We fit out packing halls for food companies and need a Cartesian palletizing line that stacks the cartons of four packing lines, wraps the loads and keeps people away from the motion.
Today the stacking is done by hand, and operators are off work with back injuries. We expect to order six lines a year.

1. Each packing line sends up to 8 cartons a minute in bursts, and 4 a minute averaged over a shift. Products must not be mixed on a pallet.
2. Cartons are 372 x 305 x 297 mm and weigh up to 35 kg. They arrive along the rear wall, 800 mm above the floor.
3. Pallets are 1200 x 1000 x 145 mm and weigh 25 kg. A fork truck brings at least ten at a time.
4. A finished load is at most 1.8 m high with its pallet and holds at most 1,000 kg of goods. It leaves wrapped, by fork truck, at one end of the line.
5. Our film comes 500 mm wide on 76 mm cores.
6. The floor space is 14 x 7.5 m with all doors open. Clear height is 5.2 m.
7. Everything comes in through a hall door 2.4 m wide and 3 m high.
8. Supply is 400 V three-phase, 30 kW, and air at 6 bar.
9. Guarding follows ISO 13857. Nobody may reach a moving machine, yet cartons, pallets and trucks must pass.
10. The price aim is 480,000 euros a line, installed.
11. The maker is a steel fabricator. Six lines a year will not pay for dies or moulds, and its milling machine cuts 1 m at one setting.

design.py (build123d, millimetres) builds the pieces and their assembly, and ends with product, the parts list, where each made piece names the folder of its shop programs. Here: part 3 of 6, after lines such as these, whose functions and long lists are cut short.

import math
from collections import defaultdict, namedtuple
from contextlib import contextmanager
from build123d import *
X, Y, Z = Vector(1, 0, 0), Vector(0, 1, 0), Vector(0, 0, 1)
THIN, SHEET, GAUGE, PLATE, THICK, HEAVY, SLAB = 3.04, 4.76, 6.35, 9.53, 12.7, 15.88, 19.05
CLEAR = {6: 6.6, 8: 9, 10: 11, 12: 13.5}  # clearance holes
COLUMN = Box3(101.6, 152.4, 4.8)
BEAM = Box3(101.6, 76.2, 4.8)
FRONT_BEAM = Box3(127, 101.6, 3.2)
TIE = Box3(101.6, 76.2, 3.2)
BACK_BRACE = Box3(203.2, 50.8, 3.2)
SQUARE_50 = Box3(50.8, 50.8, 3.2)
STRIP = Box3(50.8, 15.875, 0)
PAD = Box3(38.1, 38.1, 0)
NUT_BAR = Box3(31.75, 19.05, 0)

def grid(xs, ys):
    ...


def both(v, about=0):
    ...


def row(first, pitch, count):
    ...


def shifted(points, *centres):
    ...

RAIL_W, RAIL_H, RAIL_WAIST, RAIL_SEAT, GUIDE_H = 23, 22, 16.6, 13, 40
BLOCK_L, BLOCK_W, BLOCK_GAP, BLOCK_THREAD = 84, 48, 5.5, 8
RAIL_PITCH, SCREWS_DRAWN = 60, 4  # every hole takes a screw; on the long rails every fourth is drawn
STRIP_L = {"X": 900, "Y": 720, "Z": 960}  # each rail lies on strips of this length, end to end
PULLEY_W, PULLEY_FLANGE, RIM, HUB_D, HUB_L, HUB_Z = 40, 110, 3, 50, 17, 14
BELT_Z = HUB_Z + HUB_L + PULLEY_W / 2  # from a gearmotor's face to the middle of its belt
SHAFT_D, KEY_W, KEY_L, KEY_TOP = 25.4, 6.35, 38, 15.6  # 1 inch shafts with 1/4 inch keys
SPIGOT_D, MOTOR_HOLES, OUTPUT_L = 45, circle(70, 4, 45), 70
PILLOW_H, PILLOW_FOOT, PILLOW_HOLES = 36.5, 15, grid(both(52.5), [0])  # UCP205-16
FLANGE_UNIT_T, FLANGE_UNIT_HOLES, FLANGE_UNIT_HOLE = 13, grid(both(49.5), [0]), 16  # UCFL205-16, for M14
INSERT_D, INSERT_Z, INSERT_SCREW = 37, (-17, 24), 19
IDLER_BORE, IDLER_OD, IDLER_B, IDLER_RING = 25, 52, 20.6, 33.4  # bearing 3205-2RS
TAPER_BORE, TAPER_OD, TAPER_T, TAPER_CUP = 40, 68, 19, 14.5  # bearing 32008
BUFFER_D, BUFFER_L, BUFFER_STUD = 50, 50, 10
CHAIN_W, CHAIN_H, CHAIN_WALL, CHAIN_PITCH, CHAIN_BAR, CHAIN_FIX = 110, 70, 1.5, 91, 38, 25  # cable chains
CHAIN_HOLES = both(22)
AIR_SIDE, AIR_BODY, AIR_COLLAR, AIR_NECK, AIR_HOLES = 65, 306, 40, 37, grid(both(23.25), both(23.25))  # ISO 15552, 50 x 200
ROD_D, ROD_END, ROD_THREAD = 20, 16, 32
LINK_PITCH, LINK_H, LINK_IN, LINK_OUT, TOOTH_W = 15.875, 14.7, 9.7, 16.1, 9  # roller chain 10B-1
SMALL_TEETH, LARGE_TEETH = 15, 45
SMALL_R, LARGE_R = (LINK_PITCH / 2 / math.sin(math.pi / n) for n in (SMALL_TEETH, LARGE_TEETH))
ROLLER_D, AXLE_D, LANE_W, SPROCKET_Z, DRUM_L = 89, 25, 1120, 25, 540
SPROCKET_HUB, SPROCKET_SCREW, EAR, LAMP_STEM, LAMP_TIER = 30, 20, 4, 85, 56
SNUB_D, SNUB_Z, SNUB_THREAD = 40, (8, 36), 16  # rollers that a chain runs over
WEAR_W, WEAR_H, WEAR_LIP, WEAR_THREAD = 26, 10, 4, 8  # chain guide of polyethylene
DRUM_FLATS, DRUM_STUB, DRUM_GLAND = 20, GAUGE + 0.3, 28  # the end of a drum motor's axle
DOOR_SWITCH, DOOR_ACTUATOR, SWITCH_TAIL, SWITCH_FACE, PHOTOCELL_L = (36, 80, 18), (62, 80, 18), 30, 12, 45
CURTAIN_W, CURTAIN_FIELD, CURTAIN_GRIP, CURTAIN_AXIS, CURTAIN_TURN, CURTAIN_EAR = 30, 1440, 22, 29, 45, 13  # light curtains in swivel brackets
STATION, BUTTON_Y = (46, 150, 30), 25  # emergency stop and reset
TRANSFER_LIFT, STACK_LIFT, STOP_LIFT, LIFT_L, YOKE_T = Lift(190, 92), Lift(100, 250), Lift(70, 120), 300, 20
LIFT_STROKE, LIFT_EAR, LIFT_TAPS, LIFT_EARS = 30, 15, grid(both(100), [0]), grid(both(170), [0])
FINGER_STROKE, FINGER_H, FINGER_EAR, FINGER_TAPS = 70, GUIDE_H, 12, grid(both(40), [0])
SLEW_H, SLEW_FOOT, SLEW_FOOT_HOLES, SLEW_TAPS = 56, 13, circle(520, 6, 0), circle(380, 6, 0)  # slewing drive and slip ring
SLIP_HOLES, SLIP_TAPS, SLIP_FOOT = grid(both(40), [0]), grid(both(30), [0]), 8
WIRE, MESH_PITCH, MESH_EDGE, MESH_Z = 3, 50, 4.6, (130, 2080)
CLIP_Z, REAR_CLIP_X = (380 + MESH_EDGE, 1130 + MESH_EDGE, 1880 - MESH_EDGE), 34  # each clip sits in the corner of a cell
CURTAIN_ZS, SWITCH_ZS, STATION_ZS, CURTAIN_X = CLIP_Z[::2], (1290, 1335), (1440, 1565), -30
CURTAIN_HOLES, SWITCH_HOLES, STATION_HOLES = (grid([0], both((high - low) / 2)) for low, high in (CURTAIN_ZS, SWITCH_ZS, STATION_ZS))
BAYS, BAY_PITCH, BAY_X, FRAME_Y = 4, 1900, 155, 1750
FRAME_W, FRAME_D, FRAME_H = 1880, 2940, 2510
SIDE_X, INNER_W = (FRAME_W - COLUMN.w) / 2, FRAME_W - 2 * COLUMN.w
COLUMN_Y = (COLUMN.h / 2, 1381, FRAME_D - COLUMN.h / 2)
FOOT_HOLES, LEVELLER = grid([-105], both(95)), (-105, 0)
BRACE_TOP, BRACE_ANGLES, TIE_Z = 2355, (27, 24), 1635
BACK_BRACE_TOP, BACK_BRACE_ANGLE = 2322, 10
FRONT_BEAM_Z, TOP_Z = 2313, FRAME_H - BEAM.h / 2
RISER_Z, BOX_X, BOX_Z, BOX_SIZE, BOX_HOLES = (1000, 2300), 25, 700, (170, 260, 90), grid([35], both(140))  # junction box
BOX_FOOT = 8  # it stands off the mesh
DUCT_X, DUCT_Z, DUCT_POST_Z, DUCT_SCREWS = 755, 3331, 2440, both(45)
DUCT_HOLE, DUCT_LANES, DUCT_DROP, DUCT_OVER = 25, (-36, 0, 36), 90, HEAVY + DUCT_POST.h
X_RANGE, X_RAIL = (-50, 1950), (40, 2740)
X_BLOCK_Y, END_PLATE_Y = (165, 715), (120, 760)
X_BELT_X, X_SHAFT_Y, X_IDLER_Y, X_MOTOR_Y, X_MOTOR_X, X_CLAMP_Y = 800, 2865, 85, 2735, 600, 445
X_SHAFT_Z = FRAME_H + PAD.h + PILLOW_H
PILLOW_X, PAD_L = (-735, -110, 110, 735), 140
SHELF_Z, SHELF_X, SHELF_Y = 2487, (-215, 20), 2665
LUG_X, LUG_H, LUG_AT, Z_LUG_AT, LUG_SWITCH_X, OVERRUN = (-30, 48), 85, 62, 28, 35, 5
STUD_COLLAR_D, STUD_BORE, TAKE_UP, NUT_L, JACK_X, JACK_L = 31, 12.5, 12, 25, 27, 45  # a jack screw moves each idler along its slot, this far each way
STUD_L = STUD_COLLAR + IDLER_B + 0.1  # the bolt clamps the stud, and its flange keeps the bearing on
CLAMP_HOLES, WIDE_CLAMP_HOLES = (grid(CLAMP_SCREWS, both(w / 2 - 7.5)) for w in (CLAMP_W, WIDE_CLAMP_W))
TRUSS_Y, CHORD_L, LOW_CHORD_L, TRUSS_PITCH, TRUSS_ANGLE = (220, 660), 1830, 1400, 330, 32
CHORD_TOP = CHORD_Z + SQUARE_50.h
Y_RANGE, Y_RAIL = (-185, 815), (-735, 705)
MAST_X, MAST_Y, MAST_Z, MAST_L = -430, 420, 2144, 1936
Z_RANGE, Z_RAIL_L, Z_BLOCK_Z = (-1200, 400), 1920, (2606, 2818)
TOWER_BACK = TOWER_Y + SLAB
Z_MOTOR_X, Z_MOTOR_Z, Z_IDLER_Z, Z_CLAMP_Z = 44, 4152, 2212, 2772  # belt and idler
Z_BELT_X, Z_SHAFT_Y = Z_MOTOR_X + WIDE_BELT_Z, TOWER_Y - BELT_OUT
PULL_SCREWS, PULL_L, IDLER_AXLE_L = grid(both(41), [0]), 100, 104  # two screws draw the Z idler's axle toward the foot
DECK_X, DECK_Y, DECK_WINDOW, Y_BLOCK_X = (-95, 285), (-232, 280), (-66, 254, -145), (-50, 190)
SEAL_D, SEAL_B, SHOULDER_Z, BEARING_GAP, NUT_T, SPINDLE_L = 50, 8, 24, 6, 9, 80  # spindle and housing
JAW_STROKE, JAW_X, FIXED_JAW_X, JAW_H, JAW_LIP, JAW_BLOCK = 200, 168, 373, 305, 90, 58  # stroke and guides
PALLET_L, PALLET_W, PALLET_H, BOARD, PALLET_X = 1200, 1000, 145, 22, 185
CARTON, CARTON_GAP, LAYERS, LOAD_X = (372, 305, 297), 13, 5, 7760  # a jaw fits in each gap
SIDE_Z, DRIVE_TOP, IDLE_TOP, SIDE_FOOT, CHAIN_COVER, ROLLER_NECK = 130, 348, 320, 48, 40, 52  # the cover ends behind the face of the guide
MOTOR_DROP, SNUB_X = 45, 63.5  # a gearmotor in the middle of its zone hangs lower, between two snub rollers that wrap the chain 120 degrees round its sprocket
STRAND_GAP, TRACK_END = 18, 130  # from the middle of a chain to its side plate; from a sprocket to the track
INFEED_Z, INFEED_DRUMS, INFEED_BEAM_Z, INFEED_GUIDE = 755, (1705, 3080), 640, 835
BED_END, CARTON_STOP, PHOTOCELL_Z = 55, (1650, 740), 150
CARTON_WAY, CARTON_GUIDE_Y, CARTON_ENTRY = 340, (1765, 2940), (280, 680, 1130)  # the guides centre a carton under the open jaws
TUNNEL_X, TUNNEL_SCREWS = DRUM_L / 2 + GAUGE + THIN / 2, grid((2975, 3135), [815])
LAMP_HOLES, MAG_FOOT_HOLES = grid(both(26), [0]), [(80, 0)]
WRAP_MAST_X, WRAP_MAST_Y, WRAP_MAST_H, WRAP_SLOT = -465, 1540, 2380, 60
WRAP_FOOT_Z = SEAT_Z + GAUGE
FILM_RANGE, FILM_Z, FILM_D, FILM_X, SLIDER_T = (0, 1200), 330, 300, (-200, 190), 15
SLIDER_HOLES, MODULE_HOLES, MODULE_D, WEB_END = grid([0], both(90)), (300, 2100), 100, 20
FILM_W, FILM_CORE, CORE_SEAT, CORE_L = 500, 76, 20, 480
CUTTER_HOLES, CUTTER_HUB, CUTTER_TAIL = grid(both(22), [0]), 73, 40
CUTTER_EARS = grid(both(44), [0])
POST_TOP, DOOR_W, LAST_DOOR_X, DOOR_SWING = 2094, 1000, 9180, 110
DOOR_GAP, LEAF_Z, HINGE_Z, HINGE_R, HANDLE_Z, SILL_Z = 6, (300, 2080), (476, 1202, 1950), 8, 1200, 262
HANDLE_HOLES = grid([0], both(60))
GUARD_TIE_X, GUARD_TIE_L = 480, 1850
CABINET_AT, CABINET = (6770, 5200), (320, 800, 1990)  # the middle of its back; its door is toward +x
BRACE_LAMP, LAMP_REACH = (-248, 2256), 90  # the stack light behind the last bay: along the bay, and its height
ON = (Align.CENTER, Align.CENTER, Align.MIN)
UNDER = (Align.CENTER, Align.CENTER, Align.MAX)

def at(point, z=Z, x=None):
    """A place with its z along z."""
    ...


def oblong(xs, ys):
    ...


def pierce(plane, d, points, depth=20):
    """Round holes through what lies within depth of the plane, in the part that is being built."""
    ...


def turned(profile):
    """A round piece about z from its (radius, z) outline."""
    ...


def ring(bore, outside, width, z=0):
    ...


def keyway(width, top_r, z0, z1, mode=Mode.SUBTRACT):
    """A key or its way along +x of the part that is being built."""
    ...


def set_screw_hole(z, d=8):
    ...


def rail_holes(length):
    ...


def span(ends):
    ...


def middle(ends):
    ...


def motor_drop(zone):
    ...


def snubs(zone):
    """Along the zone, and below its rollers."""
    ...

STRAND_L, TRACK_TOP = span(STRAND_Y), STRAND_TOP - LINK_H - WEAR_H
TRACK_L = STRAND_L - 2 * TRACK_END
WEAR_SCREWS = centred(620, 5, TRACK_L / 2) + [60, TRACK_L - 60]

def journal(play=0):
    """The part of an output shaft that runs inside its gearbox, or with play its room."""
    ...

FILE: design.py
def make_pillow_block():
    """The shaft lies along y."""
    with BuildPart() as housing:
        with BuildSketch():
            RectangleRounded(140, 38, 11)
        extrude(amount=PILLOW_FOOT)
        with BuildSketch(Plane.XZ):
            with Locations((0, PILLOW_H)):
                Circle(34.5)
            Polygon((-38, 1), (38, 1), (34.5, PILLOW_H), (-34.5, PILLOW_H), align=None)
        extrude(amount=13.5, both=True)
        pierce(Plane.XZ, INSERT_D + 0.2, [(0, PILLOW_H)])
        pierce(Plane.XY, 11.5, PILLOW_HOLES)
    return housing.part


def make_flange_unit():
    with BuildPart() as housing:
        with BuildSketch():
            SlotOverall(130, 32)
            Circle(34)
        extrude(amount=FLANGE_UNIT_T)
        Cylinder(34, 27, align=ON)
        Hole(INSERT_D / 2 + 0.1)
        pierce(Plane.XY, FLANGE_UNIT_HOLE, FLANGE_UNIT_HOLES)
    return housing.part


def make_insert_ring():
    with BuildPart() as insert:
        add(ring(SHAFT_D, INSERT_D, span(INSERT_Z), INSERT_Z[0]))
        set_screw_hole(INSERT_SCREW, 6)
    return insert.part


def bearing_ring(seat, race):
    """Chamfered at its seat."""
    half, edge = IDLER_B / 2, seat / 2 + math.copysign(0.6, race - seat)
    return turned([(race / 2, -half), (edge, -half), (seat / 2, 0.6 - half), (seat / 2, half - 0.6), (edge, half), (race / 2, half)])


def make_idler_outer_ring():
    return bearing_ring(IDLER_OD, IDLER_RING + 0.2)


def make_idler_inner_ring():
    return bearing_ring(IDLER_BORE, IDLER_RING)


def make_taper_cup():
    return turned([(28.2, 0), (TAPER_OD / 2 - 1, 0), (TAPER_OD / 2, 1), (TAPER_OD / 2, TAPER_CUP), (31.8, TAPER_CUP)])


def make_taper_cone():
    """With the envelope of its rollers."""
    return turned([(TAPER_BORE / 2, 0), (23, 0), (23, 2), (28.6, 2), (31.7, TAPER_CUP), (31.7, 16), (26, 16), (26, TAPER_T), (TAPER_BORE / 2 + 1, TAPER_T), (TAPER_BORE / 2, TAPER_T - 1)])


def make_shaft_seal():
    return turned([(SEAL_D / 2, 0), (TAPER_OD / 2, 0), (TAPER_OD / 2, SEAL_B - 1), (32, SEAL_B - 1), (32, 2), (27.5, 2), (27.5, 6), (SEAL_D / 2, 6)])


def make_lock_nut():
    with BuildPart() as nut:
        add(turned([(TAPER_BORE / 2, 0), (25, 0), (29, 2), (29, NUT_T), (TAPER_BORE / 2, NUT_T)]))
        with PolarLocations(29, 4):
            Box(5, 6, 2 * NUT_T, mode=Mode.SUBTRACT)
    return nut.part


def make_buffer():
    r, stud = BUFFER_D / 2, BUFFER_STUD / 2
    return turned([(0, -12), (stud, -12), (stud, 0), (r, 0), (r, BUFFER_L - r / 4), (r * 3 / 4, BUFFER_L), (0, BUFFER_L)])


def make_grommet(wall):
    r = DUCT_HOLE / 2
    return turned([(r - 1, -1.5), (r + 3, -1.5), (r + 3, 0), (r, 0), (r, wall), (r + 0.5, wall), (r - 0.5, wall + 1.5), (r - 1, wall + 1.5)])


def make_barrel_sensor(tail):
    """M12, with its lock nut. It stands back further than a buffer gives."""
    return turned([(0, -tail), (6, -tail), (6, 0), (9, 0), (9, 4), (6, 4), (6, SWITCH_FACE), (0, SWITCH_FACE)])


def make_photocell():
    """M12, its lens flush with the far side of its plate."""
    return turned([(0, -GAUGE), (6, -GAUGE), (6, 0), (9, 0), (9, 4), (6, 4), (6, PHOTOCELL_L), (0, PHOTOCELL_L)])


def make_cable_chain(radius, upper, lower):
    """Its loop lies at -x of the origin, its runs end at x = upper (+y) and lower (-y). Drawn with the walls of its hollow links."""
    outer, inner = radius + CHAIN_H / 2, radius - CHAIN_H / 2

    def band(r0, r1):
        with BuildSketch(mode=Mode.PRIVATE) as side:
            Circle(r1)
            Circle(r0, mode=Mode.SUBTRACT)
            split(bisect_by=Plane.YZ, keep=Keep.BOTTOM)
            Polygon(*oblong((0, upper), (r0, r1)), align=None)
            Polygon(*oblong((0, lower), (-r1, -r0)), align=None)
        return side.sketch

    with BuildSketch() as bars:
        for s in range(120, round(upper + lower + math.pi * radius) - 100, CHAIN_PITCH):
            turn = min(max(s - upper, 0) / radius, math.pi)
            x = max(upper - s, 0, s - upper - math.pi * radius)
            with Locations(Pos(x, 0) * Rot(0, 0, math.degrees(turn))):
                with Locations((0, outer - 2 * CHAIN_WALL), (0, inner + 2 * CHAIN_WALL)):
                    Rectangle(CHAIN_BAR, CHAIN_WALL)
        with Locations((upper - CHAIN_FIX, outer - CHAIN_WALL / 2), (lower - CHAIN_FIX, CHAIN_WALL / 2 - outer)):
            Rectangle(2 * CHAIN_FIX, CHAIN_WALL)  # end brackets
    side = band(inner, outer)
    with BuildPart() as chain:
        extrude(bars.sketch, amount=CHAIN_W / 2, both=True)
        for z in (-CHAIN_W / 2, CHAIN_W / 2 - CHAIN_WALL):
            extrude(Pos(0, 0, z) * side, amount=CHAIN_WALL, dir=(0, 0, 1))
        for x, y in ((upper, outer), (lower, -outer)):
            pierce(Plane.XZ.offset(-y), CLEAR[6], grid([x - CHAIN_FIX], CHAIN_HOLES), 3)
    return chain.part


def make_jaw_cylinder():
    with BuildPart() as body:
        with BuildSketch():
            RectangleRounded(AIR_SIDE, AIR_SIDE, 6)
        extrude(amount=-AIR_BODY)
        with Locations((0, 0, -AIR_BODY - 4)):
            Cylinder(AIR_COLLAR / 2, AIR_BODY + 33, align=ON)
        with Locations((0, 0, 29)):
            Cylinder(ROD_D / 2 + 0.05, JAW_STROKE + 88, align=UNDER, mode=Mode.SUBTRACT)
        for z in (0, -AIR_BODY):
            pierce(Plane.XY.offset(z), 8, AIR_HOLES, 16)
    return body.part


def make_jaw_rod():
    """Drawn out."""
    end = AIR_NECK + JAW_STROKE
    return turned([(0, -50), (ROD_D / 2, -50), (ROD_D / 2, end), (ROD_END / 2, end), (ROD_END / 2, end + ROD_THREAD), (0, end + ROD_THREAD)])


def make_unit(size, holes, ear=0, d=CLEAR[6]):
    """A boxed unit on z = 0, with screw holes through it, or through ears of that thickness."""
    with BuildPart() as unit:
        with BuildSketch():
            RectangleRounded(*size[:2], 4)
        extrude(amount=size[2])
        if ear:
            Box(*(max(size[k] - 8, 2 * max(abs(p[k]) for p in holes) + 2.4 * d) for k in (0, 1)), ear, align=ON)
        pierce(Plane.XY, d, holes, ear or size[2])
    return unit.part


def make_junction_box():
    with BuildPart() as box:
        with Locations((0, 0, BOX_FOOT)):
            add(make_unit(BOX_SIZE, BOX_HOLES, EAR))
        with Locations((BOX_HOLES[0][0], 0, 0)):
            Box(30, 2 * BOX_HOLES[1][1] + 16, BOX_FOOT, align=ON)
        pierce(Plane.XY, CLEAR[6], BOX_HOLES)
    return box.part


def sprocket(teeth, r, z0, z1, z_teeth):
    """Teeth, and the hub that the chain's plates lie on."""
    with BuildPart() as wheel:
        with BuildSketch(Plane.XY.offset(z_teeth - TOOTH_W / 2)):
            Polygon(*((radius * math.cos(a), radius * math.sin(a)) for k in range(teeth) for u, radius in ((-0.38, r - 5), (-0.08, r + 4), (0.08, r + 4), (0.38, r - 5)) for a in [(k + u) * 2 * math.pi / teeth]), align=None)
        extrude(amount=TOOTH_W)
        with Locations((0, 0, z_teeth)):
            Cylinder(r - LINK_H / 2 - 0.1, LINK_OUT + 1)
        with Locations((0, 0, z0)):
            Cylinder(25, z1 - z0, align=ON)
    return wheel.part


def keyed_sprocket(teeth, r, z0, z1):
    """Its teeth lie about z = 0."""
    with BuildPart() as wheel:
        add(sprocket(teeth, r, z0, z1, 0))
        Hole(SHAFT_D / 2)
        keyway(KEY_W + 0.05, KEY_TOP + 0.1, z0, z1)
        set_screw_hole(SPROCKET_SCREW)
    return wheel.part


def make_motor_sprocket():
    return keyed_sprocket(SMALL_TEETH, SMALL_R, -14, SPROCKET_HUB)


def make_strand_sprocket():
    return keyed_sprocket(LARGE_TEETH, LARGE_R, -10, SPROCKET_HUB)


def make_strand_idler():
    with BuildPart() as wheel:
        add(sprocket(LARGE_TEETH, LARGE_R, -9, 9, 0))
        Hole(12.1)
    return wheel.part


def make_strand_idler_bush():
    return ring(12.2, 24, 2 * STRAND_GAP, -STRAND_GAP)


def chain_line(wheels, out):
    """The face inside a line that runs so far outside a chain's middle. wheels: (x, y, radius), anticlockwise; the radius is negative where the chain's back runs on the wheel."""
    runs = []
    for (*a, ra), (*b, rb) in zip(wheels, wheels[1:] + wheels[:1]):
        across = Vector(b) - Vector(a)
        normal = across.normalized().rotate(Axis.Z, -math.degrees(math.acos((ra - rb) / across.length)))
        runs.append((Vector(a) + normal * (ra + out), Vector(b) + normal * (rb + out)))
    with BuildSketch(mode=Mode.PRIVATE) as loop:
        with BuildLine():
            for (start, end), (following, _) in zip(runs, runs[1:] + runs[:1]):
                Line(start, end)
                TangentArc(end, following, tangent=end - start)
        make_face()
    return loop.sketch


def make_roller_chain(wheels, pins):
    """Its plates as two bands, and one pin and roller in several."""
    band = chain_line(wheels, LINK_H / 2) - chain_line(wheels, -LINK_H / 2)
    with BuildPart() as chain:
        for z in (LINK_IN / 2, -LINK_OUT / 2):
            extrude(Pos(0, 0, z) * band, amount=(LINK_OUT - LINK_IN) / 2, dir=(0, 0, 1))
        with Locations(*grid(pins, both(wheels[0][2]))):
            Box(10, 10, LINK_IN)
    return chain.part


def make_zone_chain(zone):
    """y points down."""
    xs = sorted([*zone.rollers, zone.motor])
    wheels = [(xs[0], 0, SMALL_R), (xs[-1], 0, SMALL_R)]
    if motor_drop(zone):
        near, far = ((x, y, SMALL_R - y) for x, y in snubs(zone))
        wheels += [far, (zone.motor, MOTOR_DROP, SMALL_R), near]
    return make_roller_chain(wheels, [(a + b) / 2 for a, b in zip(xs, xs[1:]) if b - a > 100])


def make_strand_chain():
    return make_roller_chain([(0, 0, LARGE_R), (STRAND_L, 0, LARGE_R)], row(TRACK_END, 6 * LINK_PITCH, 35))


def make_snub_roller():
    """In one piece with its boss and ball bearing."""
    r, (low, high) = SNUB_D / 2, SNUB_Z
    return turned([(5, 0), (11, 0), (11, low), (r, low), (r, high), (0, high), (0, SNUB_THREAD), (5, SNUB_THREAD)])


def make_wear_strip():
    """Its lips guide the chain's plates. The screws go into brass inserts."""
    with BuildPart() as strip:
        Box(TRACK_L, WEAR_W, WEAR_H + WEAR_LIP, align=(Align.MIN, Align.CENTER, Align.MIN))
        with Locations((0, 0, WEAR_H)):
            Box(TRACK_L, LINK_OUT + 1, WEAR_LIP, align=(Align.MIN, Align.CENTER, Align.MIN), mode=Mode.SUBTRACT)
        pierce(Plane.XY, 6, grid(WEAR_SCREWS, [0]), WEAR_THREAD)
    return strip.part


def shell(z0, z1, d=ROLLER_D):
    """A roller's tube with the bearing housings in its ends."""
    r, bore = d / 2, AXLE_D / 2 + 0.1
    with BuildPart() as tube:
        add(ring(2 * bore, 2 * r, z1 - z0, z0))
        with Locations((0, 0, z0 + 20)):
            Cylinder(r - 3, z1 - z0 - 40, align=ON, mode=Mode.SUBTRACT)
    return tube.part


def make_tail_roller():
    """The roller that the chain turns round."""
    with BuildPart() as roller:
        add(sprocket(SMALL_TEETH, SMALL_R, 8, ROLLER_NECK, SPROCKET_Z))
        Hole(AXLE_D / 2 + 0.1)
        add(shell(ROLLER_NECK, LANE_W - 8))
    return roller.part


def make_roller():
    """The same roller under the straight run of the chain, in one piece with its axle and ball bearings."""
    with BuildPart() as roller:
        add(make_tail_roller())
        add(make_axle(LANE_W))
        add(ring(AXLE_D - 1, AXLE_D + 1, 15, LANE_W - 25))
    return roller.part


def make_drum(d=ROLLER_D):
    return shell(8, DRUM_L - 8, d)


def make_axle(length):
    return turned([(0, 25), (6, 25), (6, 0), (AXLE_D / 2, 0), (AXLE_D / 2, length), (6, length), (6, length - 25), (0, length - 25)])


def make_drum_motor_axle():
    """Tapped at z = 0. Its other end has two flats, a nut and the gland of its lead."""
    r, nut = AXLE_D / 2, DRUM_L + DRUM_STUB
    with BuildPart() as axle:
        add(turned([(0, 25), (6, 25), (6, 0), (r, 0), (r, nut), (16, nut), (16, nut + 8), (10, nut + 8), (10, DRUM_L + DRUM_GLAND), (0, DRUM_L + DRUM_GLAND)]))
        add(ring(AXLE_D, ROLLER_D - 10, 260, 220))  # motor and gearbox
        with Locations(*((x, 0, DRUM_L) for x in both(DRUM_FLATS / 2 + 5))):
            Box(10, AXLE_D, DRUM_STUB, align=ON, mode=Mode.SUBTRACT)
    return axle.part


def make_flat_belt():
    with BuildPart() as belt:
        with BuildSketch():
            with Locations((span(INFEED_DRUMS) / 2, 0)):
                SlotCenterToCenter(span(INFEED_DRUMS), ROLLER_D + 4.1)
                SlotCenterToCenter(span(INFEED_DRUMS), ROLLER_D + 0.1, mode=Mode.SUBTRACT)
        extrude(amount=DRUM_L / 2 - 30, both=True)
    return belt.part

TERMINAL_AT = Vector(-260, 100, -66)  # the cable gland of a conveyor gearmotor, toward +y


def sleeve(play=0):
    """The outside of a hollow output shaft, or with play its room."""
    r, wheel = 20 + play, 24 + play
    return turned([(0, -120 - play), (r, -120 - play), (r, -76 - play), (wheel, -76 - play), (wheel, play - 56), (r, play - 56), (r, 50 * play), (0, 50 * play)])


def make_worm_gearmotor(hollow):
    """Its flange is z = 0; the motor lies along -x."""
    with BuildPart() as case:
        Cylinder(SPIGOT_D / 2, 4, align=ON)
        Cylinder(48, 14, align=UNDER)
        with BuildSketch(Plane.XY.offset(-14)):
            RectangleRounded(130, 130, 22)
        extrude(amount=-106)
        with Locations(at((-65, 0, TERMINAL_AT.Z), (-1, 0, 0))):
            Cylinder(38, 60, align=ON)
            with Locations((0, 0, 60)):
                Cylinder(46, 220, align=ON)
                with PolarLocations(47, 12, 15):
                    Box(10, 4, 220, align=ON)  # cooling ribs
            with Locations((0, 0, 280)):
                Cylinder(52, 80, align=ON)  # fan cover
        with Locations(at(TERMINAL_AT, (0, 1, 0))):
            Cylinder(12, 16, align=UNDER)
            with Locations((0, 0, -15)):
                Box(90, 70, 45, align=UNDER)
        pierce(Plane.XY, 8, MOTOR_HOLES, 18)
        add(sleeve(0.1) if hollow else journal(0.1), mode=Mode.SUBTRACT)
    return case.part


def make_hollow_output():
    with BuildPart() as output:
        add(sleeve())
        Hole(SHAFT_D / 2)
        keyway(KEY_W + 0.05, KEY_TOP + 0.1, -120, 0)
    return output.part


def make_lift_cylinder(lift):
    with BuildPart() as body:
        add(make_unit((LIFT_L, *lift), LIFT_EARS, LIFT_EAR, CLEAR[12]))
        pierce(Plane.XY.offset(lift.h), 30.2, grid((-110, 0, 110), [0]), lift.h - 12)
    return body.part


def make_lift_yoke(lift):
    """Piston rod, two guide rods and their yoke, whose face is z = 0."""
    with BuildPart() as yoke:
        Box(LIFT_L - 10, min(110, lift.w + 10), YOKE_T, align=UNDER)
        with Locations(*grid((-110, 0, 110), [0])):
            Cylinder(15, YOKE_T + lift.h - 13, align=UNDER)
        pierce(Plane.XY, 10, LIFT_TAPS, 18)
    return yoke.part


def make_finger_slide():
    with BuildPart() as body:
        add(make_unit((150, 60, FINGER_H - 14), LIFT_TAPS, FINGER_EAR, CLEAR[10]))
        pierce(Plane.XZ, 16.2, grid(both(45), [13]), 80)
    return body.part


def make_finger_table():
    with BuildPart() as table:
        with Locations((0, 0, FINGER_H)):
            Box(130, 90, 13.8, align=UNDER)
        with Locations((0, 38, FINGER_H)):
            Box(130, 14, FINGER_H - 4, align=UNDER)
        with Locations(*(at((x, 40, 13), Y) for x in both(45))):
            Cylinder(8, 130, align=UNDER)
        pierce(Plane.XY.offset(FINGER_H), 8, FINGER_TAPS, 13)
    return table.part


SLEW_PLUG = Vector(-625, 290, 0)


def make_slewing_case():
    """Worm case and inner ring, with the gearmotor along -x."""
    with BuildPart() as case:
        add(turned([(130, 0), (280, 0), (280, SLEW_FOOT), (235, SLEW_FOOT), (235, SLEW_H - 8), (215.2, SLEW_H - 8), (215.2, 8), (164.8, 8), (164.8, SLEW_H - 8), (130, SLEW_H - 8)]))
        with Locations((-165, 260, 0)):
            Box(450, 60, SLEW_H - 8, align=ON)
        with Locations(at(SLEW_PLUG, (1, 0, 0))):
            Cylinder(48, 240, align=ON)
        pierce(Plane.XY, CLEAR[12], SLEW_FOOT_HOLES, SLEW_H)
        pierce(Plane.XY.offset(SLEW_FOOT + 30), 24, SLEW_FOOT_HOLES, 30)
    return case.part


def make_slewing_ring():
    with BuildPart() as wheel:
        add(ring(330, 430, SLEW_H - 8.2, 8.2))
        pierce(Plane.XY.offset(SLEW_H), 12, SLEW_TAPS, 25)
    return wheel.part


def make_slip_ring():
    with BuildPart() as body:
        Cylinder(50, SLIP_FOOT, align=ON)
        Cylinder(28, 45, align=ON)
        pierce(Plane.XY.offset(45), 24.2, [(0, 0)], 30)
        pierce(Plane.XY, 6, SLIP_HOLES)
    return body.part


def make_slip_ring_rotor():
    with BuildPart() as rotor:
        add(turned([(0, 15.1), (12, 15.1), (12, 46), (40, 46), (40, SLEW_H), (0, SLEW_H)]))
        pierce(Plane.XY.offset(SLEW_H), 6, SLIP_TAPS)
    return rotor.part


def make_film_module():
    """An enclosed belt axis along z; its slider runs on the face y = 0."""
    with BuildPart() as module:
        with Locations((0, MODULE_D / 2, 0)):
            Box(WRAP_SLOT - 4, MODULE_D, WRAP_MAST_H - WRAP_FOOT_Z - 20, align=ON)
        with Locations((0, 10, 100)):
            Box(20.4, 20.4, 2000, align=ON, mode=Mode.SUBTRACT)
        pierce(Plane.XZ.offset(-MODULE_D), 8, grid([0], [z - WRAP_FOOT_Z for z in MODULE_HOLES]), 18)
    return module.part


def make_film_slider():
    with BuildPart() as slider:
        with Locations((0, -SLIDER_T / 2 - 0.1, 0)):
            Box(54, SLIDER_T - 0.2, 260)
        with Locations((0, 9.5, 0)):
            Box(20, 21, 260)
        pierce(Plane.XZ.offset(SLIDER_T), 10, SLIDER_HOLES, 18)
    return slider.part


def make_film_roll():
    return ring(FILM_CORE, 120, FILM_W)


def make_film_spindle():
    """The core stands on its shoulder, and the film's edge runs free. Bearings and brake lie in its ends."""
    bore, core = AXLE_D / 2 + 0.1, FILM_CORE / 2 - 0.25
    return turned([(bore, 3), (core + 6, 3), (core + 6, CORE_SEAT), (core, CORE_SEAT), (core, CORE_L - 20), (core - 10, CORE_L), (bore, CORE_L), (bore, CORE_L - 30), (core - 3, CORE_L - 30),
                   (core - 3, 35), (bore, 35)])


def make_film_spindle_axle():
    return turned([(0, 25), (6, 25), (6, 0), (20, 0), (20, 2.8), (AXLE_D / 2, 2.8), (AXLE_D / 2, CORE_L), (0, CORE_L)])


def make_cutter_actuator():
    with BuildPart() as body:
        add(make_unit((66, 66, 60), CUTTER_EARS, 8))
        pierce(Plane.XY.offset(60), 20.2, [(0, 0)], 30)
    return body.part


def make_cutter_hub():
    with BuildPart() as hub:
        add(turned([(0, 30.1), (10, 30.1), (10, 61), (30, 61), (30, CUTTER_HUB), (0, CUTTER_HUB)]))
        pierce(Plane.XY.offset(CUTTER_HUB), 6, CUTTER_HOLES, 12)
    return hub.part


def make_mesh(width, zs=MESH_Z, opening=None):
    """Welded wire, with its outer clips at x = 0 and width; y is the height. The wires are drawn square."""
    whole = width + 2 * MESH_EDGE
    count = round(whole / MESH_PITCH)
    xs = row(-MESH_EDGE, whole / count, count + 1)
    half, low, high = opening or (0, *zs)
    window = Pos(width / 2, (low + high) / 2) * Box(2 * min(x - width / 2 for x in xs if x - width / 2 > half + WIRE) - WIRE, high - low - WIRE, 6 * WIRE)
    with BuildPart() as uprights:
        with Locations(*grid(xs, [middle(zs)])):
            Box(WIRE, span(zs) + WIRE, WIRE, align=ON)
        if opening:
            add(window, mode=Mode.SUBTRACT)
    with BuildPart() as rails:
        with Locations(*((width / 2, y, WIRE) for y in range(zs[0], zs[1] + 1, MESH_PITCH))):
            Box(whole + WIRE, WIRE, WIRE, align=ON)
        if opening:
            add(window, mode=Mode.SUBTRACT)
    return Compound([*uprights.solids(), *rails.solids()])


def make_hinge_half(side):
    """side -1: the lower half with the pin, on the post; 1: the upper half, on the leaf."""
    with BuildPart() as half:
        with Locations((0, 0, side * 20.1)):
            Cylinder(HINGE_R, 40)
            with Locations((side * 15, HINGE_R - 2, 0)):
                Box(26, 4, 40)
        Cylinder(4 + 0.1 * (side > 0), 60 + side, mode=Mode.SUBTRACT if side > 0 else Mode.ADD)
    return half.part


def make_cabinet_hinge(side):
    """Its pin runs through and has a head."""
    with BuildPart() as half:
        add(make_hinge_half(side))
        Cylinder(4 + 0.1 * (side > 0), 40.4, align=ON, mode=Mode.SUBTRACT if side > 0 else Mode.ADD)
        if side < 0:
            with Locations((0, 0, 40.4)):
                Cylinder(6, 3, align=ON)
    return half.part


def make_handle():
    with BuildPart() as handle:
        with BuildSketch(Plane.YZ):
            RectangleRounded(140, 100, 22)
            RectangleRounded(100, 66, 10, mode=Mode.SUBTRACT)
        extrude(amount=11, both=True)
        split(bisect_by=Plane.XY)
        pierce(Plane.XY, CLEAR[6], HANDLE_HOLES)
        pierce(Plane.XY.offset(40), 11, HANDLE_HOLES, 30)
    return handle.part


def make_light_curtain(turn=0):
    """Its brackets stand on z = 0. Its window looks along z, or is swivelled by turn toward +x."""
    with BuildPart() as curtain:
        for (_, y), end in zip(CURTAIN_HOLES, both(CURTAIN_FIELD / 2 + 4)):
            with Locations((0, y, 0)):
                Box(2 * CURTAIN_EAR, 2 * CURTAIN_EAR, CURTAIN_GRIP, align=ON)
            with Locations((0, end + math.copysign(3, end), 0)):
                Box(2 * CURTAIN_EAR, 14, CURTAIN_AXIS + CURTAIN_EAR, align=ON)
        with BuildSketch(Plane.XZ):
            with Locations(Pos(0, CURTAIN_AXIS) * Rot(0, 0, -turn)):
                RectangleRounded(CURTAIN_W, CURTAIN_W, 4)
                with Locations((0, CURTAIN_W / 2)):
                    Rectangle(14, 2, mode=Mode.SUBTRACT)
        extrude(amount=CURTAIN_FIELD / 2, both=True)
        pierce(Plane.XY, CLEAR[6], CURTAIN_HOLES, CURTAIN_GRIP)
    return curtain.part


def make_stop_station():
    with BuildPart() as station:
        add(make_unit(STATION, STATION_HOLES))
        with Locations((0, -BUTTON_Y, STATION[2])):
            Cylinder(13, 8, align=ON)  # reset
    return station.part


def make_stop_button():
    return turned([(0, 0), (11, 0), (11, 14), (20, 14), (20, 22), (14, 27), (0, 27)])


def make_lamp_base():
    with BuildPart() as base:
        Cylinder(34, 6, align=ON)
        Cylinder(10, LAMP_STEM, align=ON)
        pierce(Plane.XY, CLEAR[6], LAMP_HOLES)
    return base.part


def make_lamp_tier():
    return turned(oblong((0, 34), (0, LAMP_TIER)))


CABINET_WALL, CABINET_BACK, PLINTH, DOOR_T, STOP_X = 2, 8, 100, 20, (0, 250)  # door and inside
Module = namedtuple("Module", "size y z")
MODULES = {"Servo drive": [Module((170, 330, 230), y, 1700) for y in row(-270, 180, 4)], "Inverter rack": [Module((680, 220, 170), 0, 1330)], "Motion controller": [Module((330, 120, 110), -180, 1030)],
           "Safety controller": [Module((240, 120, 110), 200, 1030)], "Power supply": [Module((150, 130, 125), -270, 760)], "Contactor set": [Module((330, 130, 125), 150, 760)],
           "Branch breakers": [Module((400, 110, 90), 0, 480)]}
AIR_UNITS = {"Air service unit": Module((120, 130, 125), -240, 600), "Dump valve": Module((70, 130, 90), -60, 600)}  # outside, on its back
RESISTORS = [m._replace(size=(150, 280, 110)) for m in MODULES["Servo drive"]]  # outside, behind their drives
RESISTOR_WAYS, RESISTOR_LEAD = [(m.y - 65, 1480) for m in RESISTORS], 10  # their glands aren't drawn
PANEL_Z, STOP_Z, CABINET_HINGES, CABINET_SWING = 1550, 1200, (300, 1050, 1800), 90
CABINET_LAMP, CABINET_ENTRY, LOCK_AT = (360, 255), (700, 70), (345, 1000)


def module_holes(size):
    return grid([0], both(size[1] / 2 + 12))


def make_module(size):
    return make_unit(size, module_holes(size), EAR)


def make_cabinet():
    """x along its width, y up, z from its back to its door."""
    depth, width, height = CABINET[0] - DOOR_T, CABINET[1], CABINET[2]
    with BuildPart() as box:
        with Locations((0, height / 2, 0)):
            Box(width, height, depth, align=ON)
        with Locations((0, (height + PLINTH) / 2, CABINET_BACK)):
            Box(width - 2 * CABINET_WALL, height - PLINTH - 16, depth - 16, align=ON, mode=Mode.SUBTRACT)
            Box(width - 80, height - PLINTH - 80, depth, align=ON, mode=Mode.SUBTRACT)
        with Locations((0, PLINTH / 2, 2)):
            Box(width - 4, PLINTH - 4, depth - 4, align=ON, mode=Mode.SUBTRACT)
        with Locations((0, PLINTH, depth / 2 + 20)):  # cable entries in the floor and the plinth; their foam seals aren't drawn
            Box(CABINET_ENTRY[0], 30, 190, mode=Mode.SUBTRACT)
        with Locations((0, 2 + CABINET_ENTRY[1] / 2, 0)):
            Box(*CABINET_ENTRY, 10, mode=Mode.SUBTRACT)
        pierce(Plane.XY.offset(CABINET_BACK), 6, cabinet_taps(), 7)
        pierce(Plane.XY, 6, back_taps(), 7)
        pierce(Plane.XY, 16, RESISTOR_WAYS, CABINET_BACK)
        pierce(Plane.XZ.offset(-height), 6, shifted(LAMP_HOLES, CABINET_LAMP), 10)
        pierce(Plane.XZ.offset(-height), 12, [CABINET_LAMP], 10)
    return box.part


def cabinet_taps():
    return [p for modules in MODULES.values() for m in modules for p in shifted(module_holes(m.size), (m.y, m.z))]


def back_taps():
    return [p for m in (*AIR_UNITS.values(), *RESISTORS) for p in shifted(module_holes(m.size), (m.y, m.z))]


def door_taps():
    return shifted(module_holes(PANEL_SIZE), (0, PANEL_Z)) + shifted(module_holes(STOP_SIZE), *grid(STOP_X, [STOP_Z])) + shifted(module_holes(FAN_SIZE), *FANS_AT)


def make_cabinet_door():
    with BuildPart() as door:
        with Locations((0, (CABINET[2] + PLINTH) / 2, 0)):
            Box(CABINET[1], CABINET[2] - PLINTH, DOOR_T, align=ON)
        with Locations((0, (CABINET[2] + PLINTH) / 2, 0)):
            Box(CABINET[1] - 80, CABINET[2] - PLINTH - 80, DOOR_T - DOOR_SKIN, align=ON, mode=Mode.SUBTRACT)
        with Locations((*LOCK_AT, DOOR_T)):
            Box(30, 150, 12, align=ON)  # the swing handle of its lock, whose rods aren't drawn
        pierce(Plane.XY, 6, door_taps(), DOOR_T)
        pierce(Plane.XY, 52, [(0, PANEL_Z), *grid(STOP_X, [STOP_Z])], DOOR_T)  # for the leads
        pierce(Plane.XY, FAN_SIZE[0] - 25, FANS_AT, DOOR_T)
    return door.part


PANEL_SIZE, STOP_SIZE, FAN_SIZE, FANS_AT, DOOR_SKIN = (300, 220, 40), (72, 72, 55), (180, 180, 25), ((0, 400), (260, 1550)), 6


def make_button_station():
    with BuildPart() as station:
        add(make_unit(STOP_SIZE, module_holes(STOP_SIZE), EAR))
        with Locations((0, 0, STOP_SIZE[2])):
            Cylinder(11, 20, align=ON)
            with Locations((0, 0, 20)):
                Cylinder(20, 14, align=ON)
    return station.part


def make_pallet():
    """1200 x 1000 block pallet."""
    with BuildPart() as pallet:
        with GridLocations(0, (PALLET_W - 120) / 2, 1, 3):
            Box(PALLET_L, 120, BOARD, align=ON)
        with Locations((0, 0, BOARD)):
            with GridLocations((PALLET_L - 120) / 2, (PALLET_W - 120) / 2, 3, 3):
                Box(120, 120, PALLET_H - 3 * BOARD, align=ON)
        with Locations((0, 0, PALLET_H - 2 * BOARD)):
            with GridLocations((PALLET_L - 120) / 2, 0, 3, 1):
                Box(120, PALLET_W, BOARD, align=ON)
        with Locations((0, 0, PALLET_H - BOARD)):
            with GridLocations(0, (PALLET_W - 130) / 4, 1, 5):
                Box(PALLET_L, 130, BOARD, align=ON)
    return pallet.part


def make_carton():
    with BuildPart() as carton:
        Box(*CARTON, align=ON)
        chamfer(carton.edges(), 3)
    return carton.part


# ================================================================ the record of copies, joins, joints and steps
PLACES, BODIES = defaultdict(list), defaultdict(list, floor=[])
JOINS, JOINTS, COUPLES, DRIVES, SLINGS, CABLES, TOOLS, MOUNTED, ORDER = ([] for _ in range(9))
HERE = Location()


class Site:
    """Where the next copies go."""
    frame, body, steps = HERE, "floor", ORDER


@contextmanager
def on(frame=HERE, body=None):
    before = Site.frame, Site.body
    Site.frame, Site.body = Site.frame * frame, body or Site.body
    yield
    Site.frame, Site.body = before


def point(p=(0, 0, 0)):
    return [round(v, 3) for v in (Site.frame * Pos(*p)).position]


def way(v):
    return [round(c, 4) for c in (Site.frame * Pos(*v)).position - Site.frame.position]


def piece(name, place=HERE, body=None):
    PLACES[name].append(Site.frame * place)
    BODIES[body or Site.body].append(f"{name}-{len(PLACES[name])}")
    return BODIES[body or Site.body][-1]


def step(pieces, come=Z, travel=60, then=(), **words):
    """They come from that side; then: the moves that lead on outward from there."""
    how = {"path": [way(move) for move in (come * travel, *then)]} if then else {"from": way(come), "travel": travel}
    Site.steps.append({"put": pieces, **how, **words})
    return pieces


def put(name, place=HERE, come=Z, travel=60, body=None, then=()):
    return step([piece(name, place, body)], come, travel, then)[0]


def wind(name, place, body=None):
    band = piece(name, place, body)
    Site.steps.append({"put": [band], "in_place": "wound"})
    return band


def join(one, others, how):
    JOINS.extend([one, other, how] for other in others)
    return one


def weld(name, place, *to, come=Z):
    return join(put(name, place, come), to, "weld")


def strips(axis, start, length, under, come=Z):
    """Under a rail of that length, welded end to end."""
    before = []
    for x in range(0, length, STRIP_L[axis]):
        before = [weld(f"{axis} strip", start * Pos(x), under, *before, come=come)]


def anchor(name, place):
    MOUNTED.append(put(name, place))
    return MOUNTED[-1]


def anchor_bolts(foot, holes):
    """In the holes of a foot that stands there."""
    MOUNTED.extend(step([piece("Floor anchor", foot * Pos(*p, GAUGE)) for p in holes], Z, 10))


def bolt(d, length, face, holes=((0, 0),), body=None, then=(), kind="Screw"):
    """Cap screws, or bolts of another kind, whose heads bear on z = 0 of face."""
    with on(face, body):
        return step([piece(f"{kind} M{d}x{length}", Pos(*p)) for p in holes], Z, length + 2, then)


def rivet_nuts(holes, *kinds, body=None):
    """Set in the wall at z = 0, each in the nearest tube or sheet of those kinds."""
    members = [(f"{kind}-{k}", place.inverse() * Site.frame) for kind in kinds for k, place in enumerate(PLACES[kind], 1)][::-1]
    for nut, p in zip(step([piece("Rivet nut", Pos(*p), body) for p in holes], Z, 16), holes):
        join(nut, [min(members, key=lambda member: round(math.hypot(*tuple((member[1] * Pos(*p)).position)[1:])))[0]], "crimp")


def plugs(name, tube, *ends):
    """Knocked into a tube's open ends, at those distances along it."""
    kind, k = tube.rsplit("-", 1)
    with on(Site.frame.inverse() * PLACES[kind][int(k) - 1]):
        for x in ends:
            out = X if x else -X
            join(put(name, at((x, 0, 0), out, Y), out, 15), [tube], "press")
    return tube


@contextmanager
def aside(name, come=Z, travel=300, then=()):
    """What is put inside is built on the bench, and then brought in whole."""
    outer, Site.steps = Site.steps, []
    yield
    outer.append({"group": name, "steps": Site.steps})
    Site.steps = outer
    step([f"@{name}"], come, travel, then)


def joint(name, kind, place=HERE, moves=None, **words):
    """Along or about z of place. Gives the body that it moves."""
    with on(place):
        JOINTS.append({"name": name, "type": kind, "on": Site.body, "moves": moves or name, "at": point(), "axis": way(Z), **words})
    return moves or name


def couple(follows, leader, between, belt, **words):
    COUPLES.append({"follows": follows, "drive": leader, "between": between, "belt": belt, **words})


def drive(name, by, rated, peak, speed, brake=False):
    DRIVES.append({"joint": name, "by": by, "rated": rated, "peak": peak, "speed": speed, "brake": brake})


def sloped(start, heading, angle):
    """For a mitred tube that runs toward heading and rises by angle."""
    return at(start, Z.cross(heading), heading * math.cos(math.radians(angle)) + Z * math.sin(math.radians(angle)))


# ================================================================ machine elements
def guide(name, start, length, blocks, body, first=0):
    """A profile rail with its blocks at those distances from its start."""
    with on(start):
        step([piece(name), *(piece(name.replace("rail", "block"), Pos(x), body) for x in blocks)])
        bolt(6, 25, Pos(0, 0, RAIL_SEAT), grid(rail_holes(length)[first::SCREWS_DRAWN], [0]))


def short_guide(name, start, length, block, body):
    """Its block is run on over its far end."""
    with on(start):
        put(name)
        bolt(6, 25, Pos(0, 0, RAIL_SEAT), grid(rail_holes(length), [0]))
        put(name.replace("rail", "block"), Pos(block), X, length - block + BLOCK_L / 2 + 2, body)


def buffers(stops, switched=True):
    """z of each stop points at what it stops."""
    for place in stops:
        with on(place):
            step([piece("Buffer"), *([piece("Limit switch", Pos(LUG_SWITCH_X))] if switched else [])], Z, 35)


def keyed_wheel(name, place, screw_z, body=None, travel=70, screw_way=()):
    """Slid over its key, which lies at +x, and locked by a set screw on the key."""
    with on(place, body):
        wheel = put(name, travel=travel)
        step([piece("Set screw", at((KEY_TOP + 10, 0, screw_z), X))], X, 14, screw_way)
    return wheel


def lock_insert(place, body):
    with on(place * at((SHAFT_D / 2 + 6, 0, INSERT_SCREW), X), body):
        put("Insert set screw", travel=8)


def servo(axis, n, place, plug=HERE, pulley="Pulley"):
    """A gearmotor on its plate, with its pulley. Gives its hinge, its two parts and the pulley."""
    with on(place):
        rotor = joint(f"{axis} motor {n}", "hinge")
        case, _, shaft = step([piece(f"{axis} gearbox"), piece(f"{axis} motor", plug), piece(f"{axis} output shaft", body=rotor)], -Z, OUTPUT_L + 5)
        bolt(8, 25, Pos(0, 0, THICK), MOTOR_HOLES)
        return rotor, [case, shaft], keyed_wheel(pulley, Pos(0, 0, HUB_Z), HUB_L / 2, rotor)


def idler_wheel(kind, name):
    """With its bearing about z = 0. Gives the wheel and the inner ring."""
    wheel = put(kind, body=name)
    outer, inner = step([piece("Idler outer ring", body=name), piece("Idler inner ring")], Z, 45)
    join(outer, [wheel], "press")
    join(put("Circlip", Pos(0, 0, IDLER_B / 2), travel=22, body=name), [wheel], "snap")
    return wheel, inner


def jack_lug(place, wall):
    """Behind the slot of an idler, which lies at the origin; x points along the belt."""
    with on(place):
        weld("Jack lug", at((JACK_X, 0, 0), X, -Y), wall, come=-Z)


def slide_nut():
    put("Slide nut", Pos(-NUT_L / 2, 0, -NUT_BAR.h / 2), -Z, 25)


def jack_screw():
    bolt(8, JACK_L, at((NUT_L / 2 + JACK_L, 0, -NUT_BAR.h / 2), X))


def idler(name, place):
    """On a slotted plate from z = 0 up; x points along the belt."""
    with on(place):
        joint(name, "hinge", Pos(0, 0, BELT_Z))
        with aside(name, travel=30):
            with on(Pos(0, 0, BELT_Z)):
                wheel, inner = idler_wheel("Idler", name)
            join(put("Idler stud", Pos(0, 0, THICK), -Z, 35), [inner], "press")
        slide_nut()
        put("Idler bolt", Pos(0, 0, THICK + STUD_L), travel=92, then=[X * 20 + Y * way(Y)[2] * 150])
        jack_screw()
    return name, wheel


def z_idler(name):
    """Its axle is held at both ends, by screws through the mast's foot."""
    with on(at((Z_BELT_X, Z_SHAFT_Y, Z_IDLER_Z), X, Z)):
        joint(name, "hinge")
        with aside(name, X, 150):
            wheel, inner = idler_wheel("Wide idler", name)
            join(put("Idler axle", come=-Z, travel=85), [inner], "press")
    with on(Pos(Z_BELT_X, Z_SHAFT_Y, MAST_Z)):
        step([piece("Pull nut", Pos(*p)) for p in PULL_SCREWS], Y, 60)
        step([piece("Pull screw", at((*p, -SLAB), -Z)) for p in PULL_SCREWS], -Z, PULL_L + 2)
    return name, wheel


def clamp(place, thickness, length, body, jaw_way=(), screw_way=(), name="Belt clamp", holes=CLAMP_HOLES):
    with on(place, body):
        jaw = put(name, come=-Z, travel=20, then=jaw_way)
        bolt(6, length, Pos(0, 0, thickness), holes, then=screw_way)
    return jaw


def cable_chain(name, place, radius, upper, lower, upper_body, lower_body, thin, screw_way=()):
    """thin: for each end, the sheet that takes rivet nuts, or None for a tapped lug."""
    holes = grid([0], CHAIN_HOLES)
    ends = [(at((x - CHAIN_FIX, side * (radius + CHAIN_H / 2), 0), Y * -side), body, kind) for x, side, body, kind in zip((upper, lower), (1, -1), (upper_body, lower_body), thin)]
    with on(place, upper_body):
        for face, body, kind in ends:
            if kind:
                with on(face):
                    rivet_nuts(holes, kind, body=body)
        links = wind(name, HERE)
        for face, body, kind in ends:
            bolt(6, 16 if kind else 8, face * Pos(0, 0, CHAIN_WALL), holes, body, screw_way)
    SLINGS.append([links, upper_body, lower_body])


def fix_unit(name, place, holes, grip, length, d=6, travel=30, thin=None, then=()):
    with on(place):
        if thin:
            rivet_nuts(holes, thin)
        put(name, travel=travel)
        bolt(d, length, Pos(0, 0, grip), holes, then=then)


def mesh(name, start, heading, between=(), curtains=()):
    """On the faces to the right of heading, clipped at its ends and at the posts between. At curtains, the brackets of a light curtain take the place of two clips."""
    holes = grid((0, *between, MESH_W[name]), CLIP_Z)
    with on(at(start, heading.cross(Z), heading)):
        rivet_nuts(holes, "Column", "Fence post", "Magazine stile")
        put(name, travel=10)
        step([piece("Mesh clip", Pos(*p, 2 * WIRE)) for p in holes if p not in grid(curtains, CURTAIN_ZS)], Z, 22)


def light_curtain(x, y, out, thin=None, name="Light curtain", up=Z):
    """On a bare face of a tube of the kind thin, or else over the mesh."""
    place = at((x, y, middle(CURTAIN_ZS)), out, up.cross(out)) * Pos(0, 0, 0 if thin else 2 * WIRE)
    fix_unit(name, place, CURTAIN_HOLES, CURTAIN_GRIP, 40 if thin else 45, thin=thin, then=[Z * 25])


def stop_station(x, y, out, thin="Fence post"):
    with on(at((x, y, middle(STATION_ZS)), out, Z.cross(out))):
        rivet_nuts(STATION_HOLES, thin)
        step([piece("Stop station"), piece("Stop button", Pos(0, BUTTON_Y, STATION[2]))], Z, 30)
        bolt(6, 45, Pos(0, 0, STATION[2]), STATION_HOLES)


def door_switch(name, x, y, out, thin):
    fix_unit(name, at((x, y, middle(SWITCH_ZS)), out, Z.cross(out)), SWITCH_HOLES, DOOR_SWITCH[2], 35, thin=thin)


def stack_light(place, thin=None):
    with on(place):
        if thin:
            rivet_nuts(LAMP_HOLES, thin)
        step([piece("Lamp base"), *(piece(f"{colour} lamp", Pos(0, 0, z)) for colour, z in zip(("Green", "Amber", "Red"), row(LAMP_STEM, LAMP_TIER, 3)))])
        bolt(6, 20 if thin else 14, Pos(0, 0, 6), LAMP_HOLES)


# ================================================================ gantry
RISER_X, BOX_AT = (FRAME_W - TIE.h) / 2, Vector(SIDE_X + BOX_X - BOX_HOLES[0][0], FRAME_D + BOX_FOOT + BOX_SIZE[2] / 2, BOX_Z)
Y_STOPS = [at((MAST_X + edge + end + side * (OVERRUN + BUFFER_L), TRUSS_Y[1], CHORD_TOP + LUG_AT), X * -side, Y * -side) for edge, end, side in zip(DECK_X, Y_RANGE, (-1, 1))]
Z_STOPS = [at((0, TOWER_BACK, z + side * THICK / 2), Z * side, X) * Pos(0, side * Z_LUG_AT) for z, side in zip(Z_BLOCK_Z, (-1, 1))]  # on the carriage
X_IDLERS = [at((side * (X_BELT_X - BELT_Z), X_IDLER_Y, X_SHAFT_Z), X * side, Y) for side in (-1, 1)]
X_MOTOR_AT = at((X_MOTOR_X, X_MOTOR_Y, X_SHAFT_Z), X, Y)


def x_stops(x):
    return [at((x, edge + end + side * (OVERRUN + BUFFER_L), FRAME_H + LUG_AT), Y * -side, X * side) for edge, end, side in zip(END_PLATE_Y, X_RANGE, (-1, 1))]


def side_frame(side):
    x, columns = side * SIDE_X, []
    for y in COLUMN_Y:
        columns.append(weld("Column", at((x, y, THICK), Y, Z), anchor("Column foot", at((x, y, 0), Z, X * side))))
    for k, (half, heading) in enumerate((("Front", -Y), ("Rear", Y))):
        y = COLUMN_Y[1] + heading.Y * COLUMN.h / 2
        weld(f"{half} tie", at((x, y, TIE_Z), X, heading), *columns[k:k + 2], come=-Z)
        weld(f"{half} brace", sloped((x, y, BRACE_TOP), heading, -BRACE_ANGLES[k]), *columns[k:k + 2])
    beam = weld("Side beam", at((x, 0, TOP_Z), Z, Y), *columns)
    strips("X", at((x, X_RAIL[0], FRAME_H + STRIP.h / 2), Z, Y), span(X_RAIL), beam)
    for place in x_stops(x):
        weld("Buffer lug", place * Pos(0, -LUG_AT, -THICK), beam)
    return [*columns, beam]


def frame(n):
    with aside(f"frame {n}", travel=450, then=[X * 40, Z * 250]):
        fronts, middles, rears, beams = zip(side_frame(-1), side_frame(1))
        left = -INNER_W / 2
        face_beam = weld("Front beam", at((left, FRONT_BEAM.h / 2, FRONT_BEAM_Z), -Y, X), *fronts, come=-Y)
        weld("Tie spacer", at((GUARD_TIE_X - BAY_X, FRONT_BEAM.h / 2, POST_TOP + 2 * SQUARE_50.h), Y, Z), face_beam, come=-Z)
        brace = weld("Back brace", sloped((left, COLUMN_Y[2], BACK_BRACE_TOP), X, -BACK_BRACE_ANGLE), *rears, come=Y)
        front = weld("Cross tube", at((-left, BEAM.w / 2, TOP_Z), Z, -X), *beams)
        rear = weld("Cross tube", at((left, FRAME_D - BEAM.w / 2, TOP_Z)), *beams)
        for y, out, tube in ((0, -Y, front), (FRAME_D, Y, rear)):
            weld("Post pad", at((DUCT_X, y, TOP_Z), out), tube, come=out)
        weld("Cable riser", at((RISER_X, FRAME_D + TIE.w / 2, RISER_Z[0]), X, Z), rears[1], come=Y)
        for x in PILLOW_X:
            weld("Bearing pad", at((x, X_SHAFT_Y - PAD_L / 2, FRAME_H + PAD.h / 2), Z, Y), rear)
        for x, place in zip((-X_BELT_X + BELT_Z - THICK, X_BELT_X - BELT_Z), X_IDLERS):
            jack_lug(place, weld("X idler plate", at((x, X_IDLER_Y, X_SHAFT_Z), X, Y), front))
        weld("X motor shelf", Pos(X_MOTOR_X, X_MOTOR_Y, SHELF_Z - PLATE), rear, come=-Y)
        bearers = [weld("Infeed beam", at((left, y, INFEED_BEAM_Z), -Y, X), *pair) for y, pair in ((COLUMN_Y[1], middles), (COLUMN_Y[2], rears))]
        sides = [weld(name, at((x, INFEED_DRUMS[0], INFEED_Z), X, Y), *bearers) for name, x in (("Infeed side", -DRUM_L / 2 - GAUGE), ("Infeed drive side", DRUM_L / 2))]
        weld("Nip guard", HERE, *sides, come=Y)
        weld("Infeed bed", Pos(0, INFEED_DRUMS[0] + BED_END, INFEED_Z + ROLLER_D / 2 - THIN), *sides)
        weld("Carton guide", Pos(-DRUM_L / 2 - GAUGE, CARTON_GUIDE_Y[0], INFEED_GUIDE), sides[0])
        weld("Carton guide", at((DRUM_L / 2 + GAUGE, CARTON_GUIDE_Y[0], INFEED_GUIDE + GAUGE), -Z, -X), sides[1])
        with on(at((0, CARTON_STOP[0], CARTON_STOP[1]), -Y, X)):
            weld("Carton stop", HERE, *sides, come=Y)
            put("Photocell", Pos(0, PHOTOCELL_Z, GAUGE), travel=10)
        if n == BAYS:
            weld("Lamp lug", Pos(BRACE_LAMP[0], COLUMN_Y[2] + BACK_BRACE.h / 2, BRACE_LAMP[1] - GAUGE), brace, come=Y)
            stack_light(Pos(BRACE_LAMP[0], COLUMN_Y[2] + BACK_BRACE.h / 2 + LAMP_REACH, BRACE_LAMP[1]))
        if n > 1:
            mesh("Divider mesh", (-FRAME_W / 2, COLUMN_Y[1], 0), -Y)
    bolt(12, 25, Pos(0, 0, 25), grid(both(SIDE_X + LEVELLER[0]), COLUMN_Y))  # levelling screws
    mesh("Back mesh", (SIDE_X - REAR_CLIP_X, FRAME_D, 0), -X)
    fix_unit("Junction box", at((BOX_AT.X, FRAME_D, BOX_Z), Y), BOX_HOLES, BOX_FOOT + EAR, 30, thin="Column")
    light_curtain(SIDE_X + CURTAIN_X, 0, -Y, "Column")  # the receiver; its sender is on the door post, across the lane


def drum(kind, name, place, come, screw_way=()):
    """Between two plates, with a screw in each tapped end of its axle."""
    with on(place):
        joint(name, "hinge", Pos(0, 0, DRUM_L / 2))
        parts = step([piece(f"{kind} axle"), piece(f"{kind} shell", body=name)], come, 300)
        bolt(12, 25, at((0, 0, -GAUGE), -Z), then=screw_way)
        if kind in ("Drum", "Tension roller"):
            bolt(12, 25, Pos(0, 0, DRUM_L + GAUGE), then=screw_way and [-move for move in screw_way])
    return parts


def infeed(n):
    head, tail = f"infeed {n}", f"infeed tail {n}"
    motor, free = (drum(kind, name, at((-DRUM_L / 2, y, INFEED_Z), X, Y), Y) for kind, name, y in zip(("Drum motor", "Drum"), (head, tail), INFEED_DRUMS))
    couple(tail, head, [free[1], motor[1]], wind("Infeed belt", at((0, INFEED_DRUMS[0], INFEED_Z), X, Y)))
    drive(head, motor, 12, 24, 640)
    put("Tunnel", Rot(0, 0, 90), Y, 250)
    for side in (-1, 1):
        bolt(6, 10, at((side * (TUNNEL_X + THIN / 2), 0, 0), X * side, Y), [(y, side * z) for y, z in TUNNEL_SCREWS])
